**Background**

Toolmakers and mould shops run 32 mm end mills, drills and reamers in machining centres with size 40 steep-taper spindles. They want to change a tool at the bench with a hand key, without a heater, and still have it run true. We need a hydraulic chuck for them: a tool holder that closes on a plain round shank by oil pressure.

**Goals**

- Grip 32 h6 plain shanks, 60 mm long, and hold 600 N m on a degreased shank.
- Run-out of at most 0.005 mm, 80 mm ahead of the nose.
- Clamp in ten turns or fewer with under 10 N m on the key. The grip must not depend on the user's hand, and 12 N m must do no harm.
- Set the tool's length over at least 8 mm, with a stop at each end. The setting must survive spindle starts.
- Pass coolant at 70 bar through the centre, with at least 5 mm clear bore.

**Constraints**

- Spindle and changer: BT40 to JIS B 6339. Taper 7:24, 44.45 mm at the gauge line, 65.4 mm long; flange 63 mm; two 16.1 mm drive slots; M16 pull stud, which the user supplies.
- Nose at most 125 mm ahead of the gauge line. With a tool clamped, nothing ahead of the flange may stand outside its 63 mm circle.
- Mass at most 2.6 kg without tool and stud.
- Side load in milling up to 2.5 kN at the nose.
- Up to 20,000 rpm, balanced to G2.5.
- Holder temperature 15 to 30 °C, with chips and coolant about.
- 2,000 a year, at a works cost below 150 euros.

We make tool holders and workholding. We have CNC lathes, machining centres, deep-hole drilling, wire and sinker erosion, cylindrical and internal grinding, honing, vacuum heat treatment and balancing machines. Regular suppliers cover castings, forgings, springs, moulded rubber and plastics, coatings and standard parts.

## Design

**A sleeve that must bend and still carry the torque**

The grip sets the oil pressure, so I start there. A thin sleeve has to close on the shank, and in the worst fit it closes across 0.027 mm: an H5 bore at +0.011 and an h6 shank at -0.016. I want the shank held over a long band, and a bore 61 mm deep for a 60 mm shank leaves room for one of 37 mm, with a wall of 2.35 mm. Bending that band in by 0.0135 mm a side costs 210,000 × 0.0135 × 2.35 / 17.2² = 23 MPa of oil pressure.

I aim at 1,000 bar on a 32.000 mm pin. A shank at the bottom of h6 lets the sleeve close further and loses about 80 bar. That leaves (92 - 23) × π × 36.7 × 37 = 295 kN of grip, and with friction of 0.15 it holds 295 kN × 0.15 × 0.016 m = 708 N m.

A band that stiff won't close evenly if its ends are held, so it needs a hinge at each end. I cut a pocket there that leaves 0.8 mm of wall. The torque passes through these hinges to the body: 600 N m shared by two is 300,000 / (2π × 16.4² × 0.8) = 220 MPa of shear. Bending comes on top.

Turning the sleeve in one piece with the body is out, because no tool can cut a closed oil gap 0.15 mm high and 46 mm long. A separate sleeve on O-rings is easy to fit, but the rings carry neither the torque nor the side load. I braze the sleeve in at two lands, 6 mm long in front and 12 mm behind. The oil pushes on the inner end of each land with 188 mm² × 100 MPa = 19 kN. Less its wire groove, the front land has 5.3 mm of joint, so the braze there averages 31 MPa in shear from that and 26 MPa from its half of the torque.

The inner end of each joint is the delicate place. There I give the body a relief, 46 mm across and 2 mm wide, whose flat wall lines up with the pocket's wall in the sleeve. The braze then ends on one flat face and not in a notch.

**How thick the barrel**

At 1,000 bar the plain barrel, 37 inside and 60 outside, carries 100 × (30² + 18.5²) / (30² - 18.5²) = 220 MPa. The front relief lies under the nose's cone, where the outside is 57.8 mm. Taken as a ring alone it would see 450 MPa. A slim 52 mm barrel would bring that to 820 MPa before any notch effect. A 70 mm barrel adds about 0.6 kg and breaks the 2.6 kg limit, besides passing the flange's circle. I take 60 mm, tapering to 55 at the nose.

**Finding room for the pressure screw**

The centre belongs to the coolant and the length stop. A pressure screw straight across the axis would have to lie behind the stop's hole: 31 for the flange and neck, 10 for the screw, 35 for the hole and 64 for the sleeve put the nose at 140 mm, against 125 allowed. So I move the screw 16 mm to one side, where it passes the stop's hole with 3.2 mm of wall. The nose comes to 110 mm.

The piston has to displace about 470 mm³: some 290 to compress 5.2 ml of oil, the rest to stretch the barrel and close the sleeve. A 6 mm piston would need a 16.6 mm stroke, or 13 turns at 1.25 mm pitch. A 10 mm piston needs an M12 screw to let it in, and that takes 9.2 N m at friction 0.12 and more than 10 at 0.14. An 8 mm piston with a 10 mm stroke displaces 503 mm³ in eight turns. Its thrust is 50.3 mm² × 100 MPa = 5 kN, and an M10 × 1.25 screw turns that with about 5 N m.

To take the user's hand out of it, the piston's tip stops on the cylinder's flat floor. Stroke and oil fill then set the pressure. The screw pushes on a 5 mm crown, so the piston and its polyurethane seal don't turn with it. The oil returns the piston, and no spring is needed.

A 2 mm passage runs from the nose to the cylinder's end. I lay it on a 43 mm circle: it keeps at least 1.5 mm of wall to the sleeve's seat, and its outer edge stays 0.5 mm short of the reliefs' deepest line, where the stress peaks. A bought 3 × 5 pin closes its mouth.

**Stopping the shank**

The stop is a hollow M16 × 1 screw with a 24 mm head. The head seats on the floor behind the bore. A bought M6 dog point screw stands in its waist and ends the travel after 10 mm. The shank then still reaches 51 mm deep, past the band's end at 47.5. Two polyurethane plugs drag in the thread. The stop's 6.2 mm bore carries the coolant, and a hexagon at each end lets it be set from either side.

**One heat for braze and hardness**

The cost limit decides the steel. A case-hardening steel would need carburising, brazing and hardening as separate heats. H13 hardens in vacuum from 1,030 °C, and CuSn12 bronze is liquid at 990 °C, so one furnace run does both jobs. Body and sleeve are both H13, turned from bar. The ports, slots and threads are cut soft, and the passage, 74 mm long, is gun-drilled. Bronze wire rings lie in grooves in the lands. After the furnace we grind the taper and flange, then the bore while locating on the taper, so furnace distortion doesn't reach the run-out. The cylinder is honed into a wider run-out at its end.

The two screws are turned from 42CrMo4 and broached, and the piston is ground from 100Cr6. The seal is moulded, and the plugs are cut from tube. The passage pin, sealing ball, M4 bleed screw and dog point screw are bought.

**Closing it up**

The rings go on the sleeve, the sleeve into the body, and the pin into the passage with a dot of braze paste. After furnace, grinding and honing, the seal is buttoned on the piston, and piston and greased screw go in. We fill with oil under vacuum, drop in the 3 mm ball and fit the bleed screw over it. The fill is corrected until the hard stop gives the right grip on a test pin, then yellow epoxy covers the bleed screw and shows any tampering. The stop screw with its plugs follows, then the dog point screw with thread lock. Balancing comes last.

**Where it stands against the brief**

- Torque, 600 N m: met by calculation, 708 N m at the loosest fit and about 670 at 15 °C, where the oil has shrunk. Below a friction of 0.134 it would miss, so the grip must be tested. An oily shank at friction 0.10 holds only about 470, so the user must degrease it.
- Run-out, 0.005 mm: the bore is toleranced to 0.003; to be tested.
- Clamping: met, eight turns of ten and about 5 N m of 10. At 12 N m the piston's crown presses on the screw with about 590 MPa, and quenched and tempered 42CrMo4 yields at about 900.
- Length setting: met, 10 mm with a stop at each end, of which a 60 mm shank can use 9. The plugs' hold at spindle starts is to be tested.
- Coolant: 6.2 mm clear bore against 5, met. Tightness at 70 bar is to be tested.
- BT40 interface: met as dimensioned (taper 44.45 × 65.4 mm, flange 63, slots 16.1 H12, stud M16). Nose at 110 mm of 125: met. Mass 2.3 kg of 2.6: met.
- Flange circle: met when clamped, with the 60 mm barrel widest. Released, the clamping screw's rim reaches 33.3 mm from the axis, 1.8 beyond the flange, so an empty holder needs that room in the magazine.
- Side load, 2.5 kN: met in the body, with 33 MPa of bending at the 44 mm relief behind the flange, or 100 if its root trebles that, against a yield near 1,500. The hinges' life under it and the stiffness are to be tested.
- Balance: G2.5 at 20,000 rpm allows 2.7 g mm. Two blind holes offset the pressure unit and passage, but I still expect about 8.5 g mm, so every chuck must be trimmed, and clamped for it, as screw and piston shift by 10 mm. The place for the trim isn't in the model yet. To be tested.
- Temperature: 30 °C adds about 70 bar; to be tested at that pressure.
- Chips and coolant: not shown. The clamped screw leaves 4.5 mm of thread open to them, and a cover has still to be designed.
- Cost: not costed; to be worked out for 2,000 a year against the 150 euros. The single furnace run, the tubular sleeve and the bought small parts serve it.

The hinges are the weak spot, and still open. I estimate about 960 MPa there on the smallest shank and 1,080 if the chuck is clamped empty, against a yield near 1,500. The reliefs' roots come to about 830 and the passage's wall to 880, and the braze's edge sees up to 190 in tension. Fatigue life is untested, and must be calculated for pressure, torque and side load together; if it falls short, the 0.8 mm wall must change. Clamping empty is forbidden, and the holder must never be heated. A crack in a hinge or in the braze could jet oil at the bench or let the tool go at speed. Before release, sample chucks must therefore last a full service life of clamping, now and then empty, and of the 2.5 kN side load at the 30 °C pressure. The ban on heating must also be marked on the holder itself, because one that stood only in the instructions could be missed at a shrink-fit heater. That need is missed: the model doesn't have the marking, and its place, its depth and its effect on balance have still to be worked out.

design.py (build123d, millimetres) builds the pieces and their assembly, and ends with product, the parts list, where each made piece names the folder of its shop programs. Its other words: bodies: what moves as one, the first standing still; joins: how the copies of a body hold; joints: a tree, each at 0 in the pose drawn; holds_by: the pair that keeps a setting, or hand, or load; stops: copies that meet at the end of a range; followers: pushed along until they touch; order: each copy with the way it comes from, and how far; show: about six seconds of the product at work; stands: false if it is held, hung or bolted down; mounted: what a wall, door or bench holds; comes_out: pulls right out; part_of: the larger machine; in_place: wound, tied or threaded where it sits; yearly: how many are made in a year; spec: the ratings, loads, sizes and flows of such a product; fills: oil, gas, sand, potting or vacuum in a vessel, not drawn; tolerances: datums, sizes and fits that matter, by piece.

FILE: design.py
"""Hydraulic expansion chuck, BT40, for 32 mm shanks."""
from math import radians, sqrt, tan

from build123d import *


# Shank: BT40 to JIS B 6339. In the body, z runs from the gauge line to the nose and x is up.
GAUGE_D, TAPER_L, TAPER = 44.45, 65.4, 7 / 24
TAIL_D = GAUGE_D - TAPER * TAPER_L
RELIEF_D = 44  # run-out for the wheel behind the flange
FLANGE_D, FLANGE_BACK, FLANGE_FRONT = 63, 2, 27
VEE_Z, VEE_W, VEE_ROOT_D, VEE_ANGLE = 16.6, 10, 53, 60
VEE_ROOT_W = VEE_W - (FLANGE_D - VEE_ROOT_D) * tan(radians(VEE_ANGLE / 2))
SLOT_W, SLOT_FLOOR, SLOT_END = 16.2, 22.6, 23  # two drive slots, in the middle of 16.1 H12
STUD_M, STUD_PITCH, STUD_THREAD_L, STUD_HOLE_L = 16, 2, 32, 43  # BT40 pull stud seat
PILOT_D, PILOT_L = 17, 9
COOLANT_D = 10
EDGE, CHAMFER, ROOT_R = 0.5, 0.8, 0.5

# Barrel
NOSE_Z, NOSE_D, NOSE_CONE_L, BARREL_D = 110, 55, 12, 60
NECK_D, NECK_FROM, NECK_TO = 59, 29.5, 31
RINGS, RING_R, RING_DEPTH = (17, 20, 23, 29), 0.5, 0.4  # grooves, measured from the nose
# Balancing holes in two planes, against the pressure unit and the oil passage
REAR_HOLE_D, REAR_HOLE_Y, REAR_HOLE_Z, REAR_HOLE_FLOOR = 8, 5, 37, 17.5  # underneath
FRONT_HOLE_D, FRONT_HOLE_X, FRONT_HOLE_Z, FRONT_HOLE_FLOOR = 6, 17, 71, 21.5  # on the far side

# Sleeve: the bore is H5, for plain h6 shanks to DIN 1835 A
BORE_D, RUNOUT = 32, 0.003  # run-out to the taper, on a test bar 2.5 diameters before the nose
BORE_L, WHEEL_D = 61, 32.6  # the depth of the bore, and the wheel's run-out behind it
SEAT_D, SEAT_L, BRAZE_PLAY = 37, 64, 0.02  # the sleeve is as long as its seat, and stands on the floor
LAND_D, FLOOR_Z = SEAT_D - BRAZE_PLAY, NOSE_Z - SEAT_L
WIRE_D, WIRE_GROOVE, WIRE_ANGLE, WIRE_DEPTHS = 0.6, 0.7, 355, (1.8, 59)  # a braze ring in each land
DRAIN_W, DRAIN_DEPTH, DRAIN_FROM, DRAIN_LEAD, DRAIN_TURNS = 1.1, 0.2, 23, 11, 2  # helical groove
DRAIN_TO = DRAIN_FROM + DRAIN_TURNS * DRAIN_LEAD
DRAIN_RING_W, DRAIN_RING_DEPTH = 2, 0.3  # the ring grooves in which it ends

# Oil chamber. At each end a pocket in the sleeve and a relief in the body share one flat wall, so that the braze
# comes out at no notch. The thin hinge under each pocket lets the band between them close on the shank.
CHAMBER_FROM, CHAMBER_TO, OIL_GAP = 6, 52, 0.15  # measured from the nose
HINGE_D, HINGE_L, HINGE_R, RAMP_L, BAND_D = BORE_D + 2 * 0.8, 1.5, 1, 3, SEAT_D - 2 * OIL_GAP
CHAMBER_RELIEF_D, CHAMBER_RELIEF_W = 46, 2
CHAMBER_RELIEFS = (CHAMBER_FROM + CHAMBER_RELIEF_W / 2, CHAMBER_TO - CHAMBER_RELIEF_W / 2)

# Pressure unit: it runs along x, beside the axis
UNIT_Y, UNIT_Z, SCREW_TOP = -16, 36, 26.5
SCREW_M, SCREW_KEY, RECESS_D = 10, 5, 10.4
SCREW_PITCH, SCREW_L, POINT_L, SOCKET_L, SOCKET_HOLE_L, TURNS = 1.25, 12, 1.5, 5, 6.5, 8
STROKE, PISTON_TOP = TURNS * SCREW_PITCH, SCREW_TOP - SCREW_L
RECESS_X, THREAD_X = 21, PISTON_TOP - STROKE - 0.5  # the screw's point stays clear of the tap's lead
CORE_D, CORE_X, LEAD_ANGLE = 8.8, THREAD_X - 2, 60  # the core hole's end, where a cone leads the seal in
CYLINDER_D, SUMP_D, SUMP_L = 8, 8.4, 2.5  # the hone runs out into the sump
PISTON_D, PISTON_L, CROWN_D, CROWN_L = CYLINDER_D - 0.01, 15.5, 5, 0.5
STEM_D, STEM_L, BUTTON_D, BUTTON_L, BUTTON_EDGE = 4.5, 3.15, 5.4, 2.85, 0.3  # the button is the hard stop
SUMP_X = PISTON_TOP - PISTON_L - STEM_L - BUTTON_L - STROKE
SEAL_L, SEAL_BORE_D, HEEL_D, LIP_D, LIP_FROM, LIP_TO = 3, 4.2, 7.9, 8.5, 1.2, 2.4  # free size
CUP_D, CUP_W, CUP_FLOOR_W, CUP_L = 6.2, 0.7, 0.4, 1.2  # the groove that lets the oil spread its lips
PASSAGE_D, PASSAGE_X = 2, SUMP_X + SUMP_L / 2
PASSAGE_CIRCLE_D = 43  # the passage crosses the reliefs in their flat walls, clear of the loaded roots
PASSAGE_Y = -sqrt((PASSAGE_CIRCLE_D / 2)**2 - PASSAGE_X**2)
PIN_D, PIN_L = 3, 5  # shuts the passage, and is ground flush with the nose

# Filling port, on top
PORT_Z, PORT_SINK_D, RESIN_D, RESIN_TOP = 71, 6.2, 4.4, 29.4
BLEED_M, BLEED_PITCH, BLEED_L, BLEED_KEY, BLEED_SOCKET_L, BLEED_TOP = 4, 0.7, 5, 2, 1.95, 28
BALL_D, PORT_D = 3, 2
BALL_X = BLEED_TOP - BLEED_L - BALL_D / 2
BALL_SEAT_X = BALL_X - sqrt(BALL_D**2 - PORT_D**2) / 2
BLEED_THREAD_X = BALL_X + 0.4
UNDERCUT_D, UNDERCUT_Z = SEAT_D + 0.5, PORT_Z + 1.5  # opens the port to the rear pocket, and keeps its burr off the seat

# Length stop
STOP_M, STOP_PITCH, STOP_L, STOP_KEY, STOP_SOCKET_L, STOP_TRAVEL = 16, 1, 30, 6, 9, 10
HEAD_D, HEAD_L = 24, SEAT_L - BORE_L
ENTRY_D, ENTRY_L, STOP_THREAD_L, STOP_HOLE_L = 17, 10, STOP_L + 2, STOP_L + 5
KEEPER_M, KEEPER_PITCH, KEEPER_L, KEEPER_KEY, KEEPER_SOCKET_L, DOG_D, DOG_L = 6, 1, 12, 3, 3.5, 4, 3  # ISO 4028
KEEPER_Z, KEEPER_TOP, KEEPER_RECESS_D = 39, 18.3, 8  # its dog stands in the stop screw's waist
WAIST_D, WAIST_L = 12, FLOOR_Z - KEEPER_Z + DOG_D / 2 + STOP_TRAVEL
PLUG_HOLE_D, PLUG_FLOOR, PLUG_Z = 3, 5.5, 4.5 - STOP_L  # two friction plugs keep the setting
PLUG_D, PLUG_BORE_D, PLUG_L = 3.2, 1.6, 2.6  # free size; the bore gives the rubber room

# Hexagon sockets, to ISO 4026
KEY_PLAY, PILOT_OVER, MOUTH = 0.06, 0.2, 1.25  # play and pilot hole over the key; countersink as a multiple of it

DRILL_ANGLE = 118
DOWN = (Align.CENTER, Align.CENTER, Align.MAX)


def point(d, angle=DRILL_ANGLE):
    """Height of a cone of this diameter: a drill's point, unless the angle is given."""
    return d / 2 / tan(radians(angle / 2))


def hole(d, depth, drilled=False):
    """Cuts a hole down from the current place, with a flat floor or a drill's point."""
    Cylinder(d / 2, depth, align=DOWN, mode=Mode.SUBTRACT)
    if drilled:
        countersink(d, DRILL_ANGLE, depth)


def countersink(d, angle=90, depth=0):
    """Cuts a cone that is d across at this depth under the current place."""
    with Locations((0, 0, -depth)):
        Cone(0, d / 2, point(d, angle), align=DOWN, mode=Mode.SUBTRACT)


def hexagon(flats, depth, place=Plane.XY):
    """The room that a key takes, down from this place."""
    with BuildPart() as room:
        with BuildSketch(place):
            RegularPolygon(flats / 2, 6, major_radius=False)
        extrude(amount=-depth)
    return room.part


def section(*corners):
    """Half section of a round piece, from (diameter, z) corners."""
    return Polygon(*[(d / 2, z) for d, z in corners], align=None)


def corner(sketch, d, z):
    return sketch.vertices().sort_by_distance((d / 2, z, 0))[0]


def make_body():
    top = BARREL_D / 2
    with BuildPart() as body:
        with BuildSketch(Plane.XZ) as outline:
            section((0, -TAPER_L), (TAIL_D, -TAPER_L), (GAUGE_D, 0), (RELIEF_D, EDGE), (RELIEF_D, FLANGE_BACK),
                    (FLANGE_D, FLANGE_BACK), (FLANGE_D, VEE_Z - VEE_W / 2), (VEE_ROOT_D, VEE_Z - VEE_ROOT_W / 2),
                    (VEE_ROOT_D, VEE_Z + VEE_ROOT_W / 2), (FLANGE_D, VEE_Z + VEE_W / 2), (FLANGE_D, FLANGE_FRONT),
                    (NECK_D, NECK_FROM), (NECK_D, NECK_TO), (BARREL_D, NECK_TO + EDGE),
                    (BARREL_D, NOSE_Z - NOSE_CONE_L), (NOSE_D, NOSE_Z - CHAMFER), (NOSE_D - 2 * CHAMFER, NOSE_Z), (0, NOSE_Z))
            chamfer(corner(outline, TAIL_D, -TAPER_L), CHAMFER)
            chamfer(corner(outline, FLANGE_D, FLANGE_BACK), EDGE)
            fillet(corner(outline, RELIEF_D, FLANGE_BACK), ROOT_R)
            with Locations(*[(top + RING_R - RING_DEPTH, NOSE_Z - ring) for ring in RINGS]):
                Circle(RING_R, mode=Mode.SUBTRACT)
        revolve(axis=Axis.Z)

        # Seat of the sleeve, with a relief at each end of the oil chamber
        with BuildSketch(Plane.XZ) as seat:
            section((0, NOSE_Z), (SEAT_D, NOSE_Z), (SEAT_D, UNDERCUT_Z), (UNDERCUT_D, UNDERCUT_Z), (UNDERCUT_D, NOSE_Z - CHAMBER_TO),
                    (SEAT_D, NOSE_Z - CHAMBER_TO), (SEAT_D, FLOOR_Z), (0, FLOOR_Z))
            fillet(corner(seat, SEAT_D, FLOOR_Z), ROOT_R)
            with Locations(*[(CHAMBER_RELIEF_D / 2, NOSE_Z - depth) for depth in CHAMBER_RELIEFS]):
                SlotOverall(CHAMBER_RELIEF_D - BORE_D, CHAMBER_RELIEF_W, align=(Align.MAX, Align.CENTER))
        revolve(axis=Axis.Z, mode=Mode.SUBTRACT)

        # Thread of the length stop, pull stud seat and coolant bore
        with Locations((0, 0, FLOOR_Z)):
            hole(ENTRY_D, ENTRY_L, drilled=True)
            hole(STOP_M, STOP_THREAD_L)
            hole(STOP_M - STOP_PITCH, STOP_HOLE_L, drilled=True)
        with Locations(Plane((0, 0, -TAPER_L), z_dir=(0, 0, -1))):
            countersink(PILOT_D + 2 * CHAMFER)
            hole(PILOT_D, PILOT_L)
            hole(STUD_M, STUD_THREAD_L)
            hole(STUD_M - STUD_PITCH, STUD_HOLE_L, drilled=True)
            hole(COOLANT_D, TAPER_L + FLOOR_Z)

        # Drive slots, balancing holes and the keeper's thread
        for side in (1, -1):
            with BuildSketch(Plane.XZ.offset(side * SLOT_FLOOR)):
                SlotOverall(2 * SLOT_END, SLOT_W, rotation=90)
            extrude(amount=side * SLOT_W, mode=Mode.SUBTRACT)
            floor = body.faces(Select.LAST).filter_by(Plane.XZ)[0]
            fillet(floor.edges().sort_by(Axis.Z)[1:], ROOT_R)
        with Locations(Plane((-top, REAR_HOLE_Y, REAR_HOLE_Z), z_dir=(-1, 0, 0))):
            hole(REAR_HOLE_D, top - REAR_HOLE_FLOOR)
        with Locations(Plane((FRONT_HOLE_X, top, FRONT_HOLE_Z), z_dir=(0, 1, 0))):
            hole(FRONT_HOLE_D, top - FRONT_HOLE_FLOOR)
        with Locations(Plane((0, top, KEEPER_Z), z_dir=(0, 1, 0))):
            hole(KEEPER_RECESS_D, top - KEEPER_TOP)
            hole(KEEPER_M, top)

        # Pressure unit: recess, thread, lead-in, cylinder and sump
        with Locations(Plane((top, UNIT_Y, UNIT_Z), z_dir=(1, 0, 0))):
            hole(RECESS_D, top - RECESS_X)
            hole(SCREW_M, top - THREAD_X)
            hole(CORE_D, top - CORE_X)
            countersink(CORE_D, LEAD_ANGLE, top - CORE_X)
            hole(CYLINDER_D, top - SUMP_X)
            with Locations((0, 0, SUMP_X + SUMP_L - top)):
                hole(SUMP_D, SUMP_L)

        # Oil passage: from the nose through both reliefs to the sump
        with Locations((PASSAGE_X, PASSAGE_Y, NOSE_Z)):
            hole(PIN_D, PIN_L)
            hole(PASSAGE_D, NOSE_Z - UNIT_Z)

        # Filling port: the ball seats on the edge of the small hole
        with Locations(Plane((top, 0, PORT_Z), z_dir=(1, 0, 0))):
            countersink(PORT_SINK_D, DRILL_ANGLE)
            hole(RESIN_D, top - BLEED_TOP)
            hole(BLEED_M, top - BLEED_THREAD_X)
            hole(BLEED_M - BLEED_PITCH, top - BALL_SEAT_X - point(BLEED_M - BLEED_PITCH - PORT_D), drilled=True)
            hole(PORT_D, top - BORE_D / 2)
    return body.part


def make_sleeve():
    hinges = [(HINGE_D, -depth) for depth in (CHAMBER_FROM, CHAMBER_FROM + HINGE_L, CHAMBER_TO - HINGE_L, CHAMBER_TO)]
    with BuildPart() as sleeve:
        with BuildSketch(Plane.XZ) as outline:
            section((BORE_D, 0), (LAND_D, 0), (LAND_D, -CHAMBER_FROM), *hinges[:2], (BAND_D, -CHAMBER_FROM - HINGE_L - RAMP_L),
                    (BAND_D, HINGE_L + RAMP_L - CHAMBER_TO), *hinges[2:], (LAND_D, -CHAMBER_TO), (LAND_D, -SEAT_L),
                    (WHEEL_D, -SEAT_L), (WHEEL_D, -BORE_L), (BORE_D, -BORE_L))
            chamfer([corner(outline, BORE_D, 0), corner(outline, LAND_D, -SEAT_L)], CHAMFER)
            fillet([corner(outline, *place) for place in hinges], HINGE_R)
            with Locations(*[(LAND_D / 2, -depth) for depth in WIRE_DEPTHS]):
                Rectangle(2 * WIRE_GROOVE, WIRE_GROOVE, mode=Mode.SUBTRACT)
            with Locations((BORE_D / 2, -DRAIN_FROM), (BORE_D / 2, -DRAIN_TO)):
                Rectangle(2 * DRAIN_RING_DEPTH, DRAIN_RING_W, mode=Mode.SUBTRACT)
        revolve(axis=Axis.Z)

        # The helical groove takes up the shank's oil film, clear of the hinges; the band's front drains to the mouth
        with BuildSketch(Plane.XZ):
            with Locations((BORE_D / 2, 0)):
                Rectangle(2 * DRAIN_DEPTH, DRAIN_W)
        turn = sweep(path=Edge.make_helix(DRAIN_LEAD, DRAIN_LEAD, BORE_D / 2), is_frenet=True, mode=Mode.PRIVATE)
        for n in range(DRAIN_TURNS):
            with Locations((0, 0, n * DRAIN_LEAD - DRAIN_TO)):
                add(turn, mode=Mode.SUBTRACT)
    return sleeve.part


WIRE_RING_R = LAND_D / 2 - WIRE_GROOVE + WIRE_D / 2


def make_braze_ring():
    # The ring as it is fitted; in the furnace it melts into the joint
    with BuildPart() as ring:
        with BuildSketch(Plane.XZ):
            with Locations((WIRE_RING_R, 0)):
                Circle(WIRE_D / 2)
        revolve(axis=Axis.Z, revolution_arc=WIRE_ANGLE)
    return ring.part


def make_passage_pin():
    with BuildPart() as pin:
        with BuildSketch():
            Circle(PIN_D / 2)
        extrude(amount=PIN_L)
        chamfer(pin.edges().sort_by(Axis.Z)[0], PIN_D / 10)
    return pin.part


def make_clamping_screw():
    with BuildPart() as screw:
        Cylinder(SCREW_M / 2, SCREW_L, align=DOWN)
        chamfer(screw.edges().sort_by(Axis.Z)[0], POINT_L)
        chamfer(screw.edges().sort_by(Axis.Z)[-1], CHAMFER)
        hole(SCREW_KEY + PILOT_OVER, SOCKET_HOLE_L, drilled=True)
        countersink(MOUTH * SCREW_KEY)
        add(hexagon(SCREW_KEY + KEY_PLAY, SOCKET_L), mode=Mode.SUBTRACT)
    return screw.part


def make_piston():
    tip = -STEM_L - BUTTON_L
    with BuildPart() as piston:
        with BuildSketch(Plane.XZ) as outline:  # the edge behind the seal stays square, so that the rubber can't wedge into the gap
            section((0, PISTON_L), (CROWN_D, PISTON_L), (PISTON_D, PISTON_L - CROWN_L), (PISTON_D, 0), (STEM_D, 0),
                    (STEM_D, -STEM_L), (BUTTON_D, -STEM_L), (BUTTON_D, tip), (0, tip))
            chamfer(corner(outline, BUTTON_D, tip), BUTTON_EDGE)
            fillet(corner(outline, STEM_D, 0), ROOT_R)
        revolve(axis=Axis.Z)
    return piston.part


CUP = [(CUP_D - CUP_W, -SEAL_L), (CUP_D - CUP_FLOOR_W, CUP_L - SEAL_L), (CUP_D + CUP_FLOOR_W, CUP_L - SEAL_L), (CUP_D + CUP_W, -SEAL_L)]


def make_piston_seal():
    with BuildPart() as seal:
        with BuildSketch(Plane.XZ) as outline:
            section((SEAL_BORE_D, 0), (SEAL_BORE_D, -SEAL_L), *CUP, (HEEL_D, -SEAL_L), (LIP_D, -LIP_TO), (LIP_D, -LIP_FROM), (HEEL_D, 0))
            chamfer(corner(outline, SEAL_BORE_D, 0), EDGE)
        revolve(axis=Axis.Z)
    return seal.part


def make_stop_screw():
    with BuildPart() as screw:
        with BuildSketch(Plane.XZ) as outline:
            section((0, HEAD_L), (HEAD_D, HEAD_L), (HEAD_D, 0), (WAIST_D, 0), (WAIST_D, -WAIST_L),
                    (STOP_M, -WAIST_L), (STOP_M, -STOP_L), (0, -STOP_L))
            chamfer([corner(outline, HEAD_D, HEAD_L), corner(outline, HEAD_D, 0)], EDGE)
            chamfer(corner(outline, STOP_M, -STOP_L), CHAMFER)
        revolve(axis=Axis.Z)
        Hole((STOP_KEY + PILOT_OVER) / 2)
        for end in (Plane.XY.offset(HEAD_L), Plane((0, 0, -STOP_L), x_dir=(1, 0, 0), z_dir=(0, 0, -1))):  # a socket at each end
            add(hexagon(STOP_KEY + KEY_PLAY, STOP_SOCKET_L, end), mode=Mode.SUBTRACT)
            with Locations(end):
                countersink(MOUTH * STOP_KEY)
        with Locations(*[Plane((side * STOP_M / 2, 0, PLUG_Z), z_dir=(side, 0, 0)) for side in (1, -1)]):
            hole(PLUG_HOLE_D, STOP_M / 2 - PLUG_FLOOR, drilled=True)
    return screw.part


def make_friction_plug():
    with BuildPart() as plug:
        with BuildSketch():
            Circle(PLUG_D / 2)
            Circle(PLUG_BORE_D / 2, mode=Mode.SUBTRACT)
        extrude(amount=PLUG_L)
    return plug.part


def make_keeper_screw():
    with BuildPart() as screw:
        Cylinder(KEEPER_M / 2, KEEPER_L - DOG_L, align=DOWN)
        chamfer(screw.edges().sort_by(Axis.Z)[0], EDGE)
        Cylinder(DOG_D / 2, KEEPER_L, align=DOWN)
        add(hexagon(KEEPER_KEY, KEEPER_SOCKET_L), mode=Mode.SUBTRACT)
    return screw.part


def make_ball():
    with BuildPart() as ball:
        Sphere(BALL_D / 2)
    return ball.part


def make_bleed_screw():
    with BuildPart() as screw:
        Cylinder(BLEED_M / 2, BLEED_L, align=DOWN)
        chamfer(screw.edges().sort_by(Axis.Z)[0], EDGE)
        add(hexagon(BLEED_KEY, BLEED_SOCKET_L), mode=Mode.SUBTRACT)
    return screw.part


def make_tamper_seal():
    with BuildPart() as resin:
        with BuildSketch():
            Circle(RESIN_D / 2)
        extrude(amount=RESIN_TOP - BLEED_TOP)
        add(hexagon(BLEED_KEY, BLEED_SOCKET_L))
    return resin.part


AXIS_HEIGHT = FLANGE_D / 2


def at(x, y, z):
    return [-z, y, AXIS_HEIGHT + x]


def along_axis(z, x=0, y=0):
    return Location(at(x, y, z), (0, -90, 0))


if __name__ == "__main__":
    assembly = Compound(children=[
        along_axis(0) * make_body(),  # Body-1
        along_axis(NOSE_Z) * make_sleeve(),  # Expansion sleeve-1
        *[along_axis(NOSE_Z - depth) * make_braze_ring() for depth in WIRE_DEPTHS],  # Braze ring
        along_axis(NOSE_Z - PIN_L, PASSAGE_X, PASSAGE_Y) * make_passage_pin(),  # Passage pin-1
        along_axis(FLOOR_Z) * make_stop_screw(),  # Stop screw-1
        Location(at(PLUG_FLOOR, 0, FLOOR_Z + PLUG_Z)) * make_friction_plug(),  # Friction plug-1
        Location(at(-PLUG_FLOOR, 0, FLOOR_Z + PLUG_Z), (180, 0, 0)) * make_friction_plug(),  # Friction plug-2
        Location(at(0, KEEPER_TOP, KEEPER_Z), (-90, 0, 0)) * make_keeper_screw(),  # Keeper screw, thread lock-1
        Location(at(SCREW_TOP, UNIT_Y, UNIT_Z)) * make_clamping_screw(),  # Clamping screw-1
        Location(at(PISTON_TOP - PISTON_L, UNIT_Y, UNIT_Z)) * make_piston(),  # Piston-1
        Location(at(PISTON_TOP - PISTON_L, UNIT_Y, UNIT_Z)) * make_piston_seal(),  # Piston seal-1
        Location(at(BALL_X, 0, PORT_Z)) * make_ball(),  # Sealing ball-1
        Location(at(BLEED_TOP, 0, PORT_Z)) * make_bleed_screw(),  # Bleed screw-1
        Location(at(BLEED_TOP, 0, PORT_Z)) * make_tamper_seal(),  # Tamper seal-1
    ])

UP, INWARD, FORWARD, BEHIND = [0, 0, 1], [0, 0, -1], [-1, 0, 0], [0, 1, 0]
KEEPER = "Keeper screw, thread lock"
ON_TAPER = [(GAUGE_D + TAIL_D) / 4, 0, -TAPER_L / 2]
product = {
    "name": "Hydraulic expansion chuck BT40 x 32",
    "yearly": 2000,
    "pieces": {
        "Body": {"folder": "body", "material": "tool steel H13", "finish": "ground steel", "threads": [
            {"male": False, "d": SCREW_M, "pitch": SCREW_PITCH, "from": [RECESS_X, UNIT_Y, UNIT_Z], "to": [THREAD_X, UNIT_Y, UNIT_Z]},
            {"male": False, "d": STOP_M, "pitch": STOP_PITCH, "from": [0, 0, FLOOR_Z - ENTRY_L], "to": [0, 0, FLOOR_Z - STOP_THREAD_L]},
            {"male": False, "d": STUD_M, "pitch": STUD_PITCH, "from": [0, 0, PILOT_L - TAPER_L], "to": [0, 0, STUD_THREAD_L - TAPER_L]}]},
        "Expansion sleeve": {"folder": "sleeve", "material": "tool steel H13", "finish": "ground steel"},
        "Braze ring": {"folder": "braze_ring", "material": "bronze CuSn12", "finish": "bronze"},
        "Passage pin": {"bought": f"ISO2338 {PIN_D}x{PIN_L}", "finish": "ground steel"},
        "Stop screw": {"folder": "stop_screw", "material": "alloy steel 42CrMo4", "finish": "blackened steel", "threads": [
            {"male": True, "d": STOP_M, "pitch": STOP_PITCH, "from": [0, 0, -WAIST_L], "to": [0, 0, -STOP_L]}]},
        "Friction plug": {"folder": "friction_plug", "material": "rubber PU", "finish": "orange rubber"},
        KEEPER: {"bought": f"dog point set screw ISO 4028 M{KEEPER_M}x{KEEPER_L} 45H", "material": "alloy steel 42CrMo4",
                 "finish": "blackened steel", "grams": 1.8, "threads": [
                     {"male": True, "d": KEEPER_M, "pitch": KEEPER_PITCH, "from": [0, 0, 0], "to": [0, 0, DOG_L - KEEPER_L]}]},
        "Clamping screw": {"folder": "clamping_screw", "material": "alloy steel 42CrMo4", "finish": "blackened steel", "threads": [
            {"male": True, "d": SCREW_M, "pitch": SCREW_PITCH, "from": [0, 0, 0], "to": [0, 0, -SCREW_L]}]},
        "Piston": {"folder": "piston", "material": "bearing steel 100Cr6", "finish": "ground steel"},
        "Piston seal": {"folder": "piston_seal", "material": "rubber PU", "finish": "orange rubber"},  # 95 Shore A
        "Sealing ball": {"bought": f"BALL {BALL_D}"},
        "Bleed screw": {"bought": f"ISO4026 M{BLEED_M}x{BLEED_L}"},
        "Tamper seal": {"folder": "tamper_seal", "material": "cast epoxy", "finish": "#ffc400 plastic"},
    },
    "bodies": {"holder": ["Body-1"], "screw": ["Clamping screw-1"], "plunger": ["Piston-1", "Piston seal-1"],
               "stop": ["Stop screw-1", "Friction plug-1", "Friction plug-2"]},
    "joins": [
        # The filler (ISO 17672 Cu 925) is liquid at 990 C, so it runs in the vacuum cycle that hardens H13 from 1030 C
        ["Expansion sleeve-1", "Body-1", "braze"],
        ["Braze ring-1", "Expansion sleeve-1", "braze"],  # the rings are that joint's filler, not joints of their own
        ["Braze ring-2", "Expansion sleeve-1", "braze"],
        ["Passage pin-1", "Body-1", "braze"],  # with a dot of the same filler as paste
        ["Piston seal-1", "Piston-1", "snap"],
        ["Friction plug-1", "Stop screw-1", "press"],
        ["Friction plug-2", "Stop screw-1", "press"],
        ["Tamper seal-1", "Body-1", "glue"],
        ["Tamper seal-1", "Bleed screw-1", "glue"]],  # the resin locks the screw
    "joints": [
        # 0 is released, TURNS further in is clamped; backed out beyond 0 the screw comes off
        {"name": "clamp", "type": "screw", "on": "holder", "moves": "screw", "at": at(SCREW_TOP, UNIT_Y, UNIT_Z), "axis": INWARD,
         "pitch": SCREW_PITCH, "range": [-360 * (SCREW_L + 2) / SCREW_PITCH, 360 * TURNS], "comes_out": True},
        {"name": "piston", "type": "slide", "on": "holder", "moves": "plunger", "at": at(PISTON_TOP, UNIT_Y, UNIT_Z), "axis": INWARD,
         "range": [0, STROKE]},
        {"name": "length", "type": "screw", "on": "holder", "moves": "stop", "at": at(0, 0, FLOOR_Z), "axis": FORWARD,
         "pitch": STOP_PITCH, "range": [0, 360 * STOP_TRAVEL / STOP_PITCH], "holds_by": ["Friction plug-1", "Body-1"]}],
    # The oil's pressure keeps the piston on the screw, not a spring or its weight
    "followers": [{"joint": "piston", "between": ["Piston-1", "Clamping screw-1"], "toward": -1}],
    "stops": [{"joint": "piston", "at": STROKE, "between": ["Piston-1", "Body-1"]},
              {"joint": "length", "at": 0, "between": ["Stop screw-1", "Body-1"]},
              {"joint": "length", "at": 360 * STOP_TRAVEL / STOP_PITCH, "between": ["Stop screw-1", f"{KEEPER}-1"]}],
    "order": [
        {"group": "brazed body", "steps": [
            {"put": ["Body-1"]},
            {"group": "sleeve", "steps": [
                {"put": ["Expansion sleeve-1"]},
                {"put": ["Braze ring-1", "Braze ring-2"], "in_place": "opened"}]},
            {"put": ["@sleeve"], "from": FORWARD, "travel": SEAT_L},
            {"put": ["Passage pin-1"], "from": FORWARD, "travel": PIN_L}]},
        {"put": ["@brazed body"]},  # hardened, ground and honed as one
        {"group": "plunger", "steps": [{"put": ["Piston-1"]}, {"put": ["Piston seal-1"], "from": INWARD, "travel": STEM_L + BUTTON_L}]},
        {"put": ["@plunger"], "from": UP, "travel": 40},
        {"put": ["Clamping screw-1"], "from": UP, "travel": 25},
        {"put": ["Sealing ball-1"], "from": UP, "travel": 15},  # once the oil is in, under vacuum
        {"put": ["Bleed screw-1"], "from": UP, "travel": 10},
        {"put": ["Tamper seal-1"], "in_place": "poured"},
        {"group": "stop", "steps": [
            {"put": ["Stop screw-1"]},
            {"put": ["Friction plug-1"], "from": UP, "travel": 2 * PLUG_L},
            {"put": ["Friction plug-2"], "from": INWARD, "travel": 2 * PLUG_L}]},
        {"put": ["@stop"], "from": FORWARD, "travel": SEAT_L + STOP_L},
        {"put": [f"{KEEPER}-1"], "from": BEHIND, "travel": 25}],  # in to the waist and a quarter turn back; the thread lock also seals it
    "show": [{"move": {"length": 360 * STOP_TRAVEL / STOP_PITCH}, "seconds": 1.5}, {"move": {"clamp": 360 * TURNS}, "seconds": 3},
             {"move": {"clamp": 0}, "seconds": 2}],
    # The piston sweeps 500 mm3, of which oil and steel take about 470. The fill is bled until the hard stop gives 1000 bar on
    # a pin of 32.000. The smallest h6 shank then sees 920 bar and 295 kN, which hold 700 N m when degreased (friction 0.15).
    "fills": [{"in": "Body-1", "of": "hydraulic oil", "litres": 0.0052}],
    # Datum A is the taper: AT3 to ISO 1947, which is 0.004 on the diameter over its length, toward the large end only.
    # Seat, lands and hinges are gauged as turned, before the furnace; the bore is ground last, with the taper in a master socket.
    "tolerances": {
        "Body": {"general": "ISO 2768-mK", "datums": [ON_TAPER], "features": [
            {"at": ON_TAPER, "size": [0, 0.004], "cone": "7:24 AT3", "roundness": 0.002, "ra": 0.4},
            {"at": [FLANGE_D / 2, 0, 2 * FLANGE_BACK], "size": "h8", "position": 0.02},
            *({"at": [(FLANGE_D + VEE_ROOT_D) / 4, 0, VEE_Z + side * (VEE_W + VEE_ROOT_W) / 4], "place": 0.05} for side in (1, -1)),
            *({"at": [x * SLOT_W / 2, y * (SLOT_FLOOR + 3), 2 * FLANGE_BACK], "place": 0.04} for x in (1, -1) for y in (1, -1)),
            {"at": [0, 0, PILOT_L / 2 - TAPER_L], "d": PILOT_D, "size": "H7", "position": 0.02, "ra": 0.8},
            {"at": [SUMP_X / 2, UNIT_Y, UNIT_Z], "d": CYLINDER_D, "size": "H6", "ra": 0.2},
            {"at": [0, 0, NOSE_Z - CHAMBER_FROM / 2], "d": SEAT_D, "size": "H6", "position": 0.02}]},
        "Expansion sleeve": {"general": "ISO 2768-fH", "features": [
            {"at": [0, 0, -CHAMBER_FROM], "d": BORE_D, "size": "H5", "position": RUNOUT, "runout": RUNOUT, "to": "Body, datum A", "ra": 0.4},
            *({"at": [LAND_D / 2, 0, -depth], "size": "h6"} for depth in (CHAMBER_FROM - 1, CHAMBER_TO + 1)),
            *({"at": [HINGE_D / 2, 0, -depth], "size": "js9", "position": 0.02, "ra": 0.8}
              for depth in (CHAMBER_FROM + HINGE_R + 0.1, CHAMBER_TO - HINGE_R - 0.1))]},
        "Piston": {"general": "ISO 2768-fH", "features": [{"at": [PISTON_D / 2, 0, PISTON_L / 2], "size": "h5", "ra": 0.2}]}},
    "stands": False, "mounted": ["Body-1"], "part_of": "machining centre",  # the spindle holds the taper
    "spec": {
        "size": [TAPER_L + NOSE_Z, FLANGE_D, FLANGE_D], "grams": 2300, "rpm": 25000, "balance": "G2.5", "taper": "AT3", "runout": RUNOUT,
        "mates": [["Body-1", "BT40 holder"], ["Body-1", "BT40 stud seat"]],
        "work": [{"drive": "clamp", "by": "hand", "out": "piston", "travel": STROKE, "newtons": 5000}],
        "loads": [{"in": "Body-1", "bar": 1000}, {"joint": "clamp", "newton_metres": 16},
                  {"on": "Expansion sleeve-1", "newtons": 3000, "way": [0, 1, 0], "at": at(0, BORE_D / 2, NOSE_Z - CHAMBER_FROM / 2)}],
        "flows": [{"of": "coolant", "bar": 80, "in": at(0, 0, 2 - TAPER_L), "out": at(0, 0, NOSE_Z - 2), "bore": 6},
                  {"of": "hydraulic oil", "bar": 1000, "in": at(PASSAGE_X, UNIT_Y, UNIT_Z), "out": at(SEAT_D / 2 + 0.5, 0, PORT_Z)}]},
}
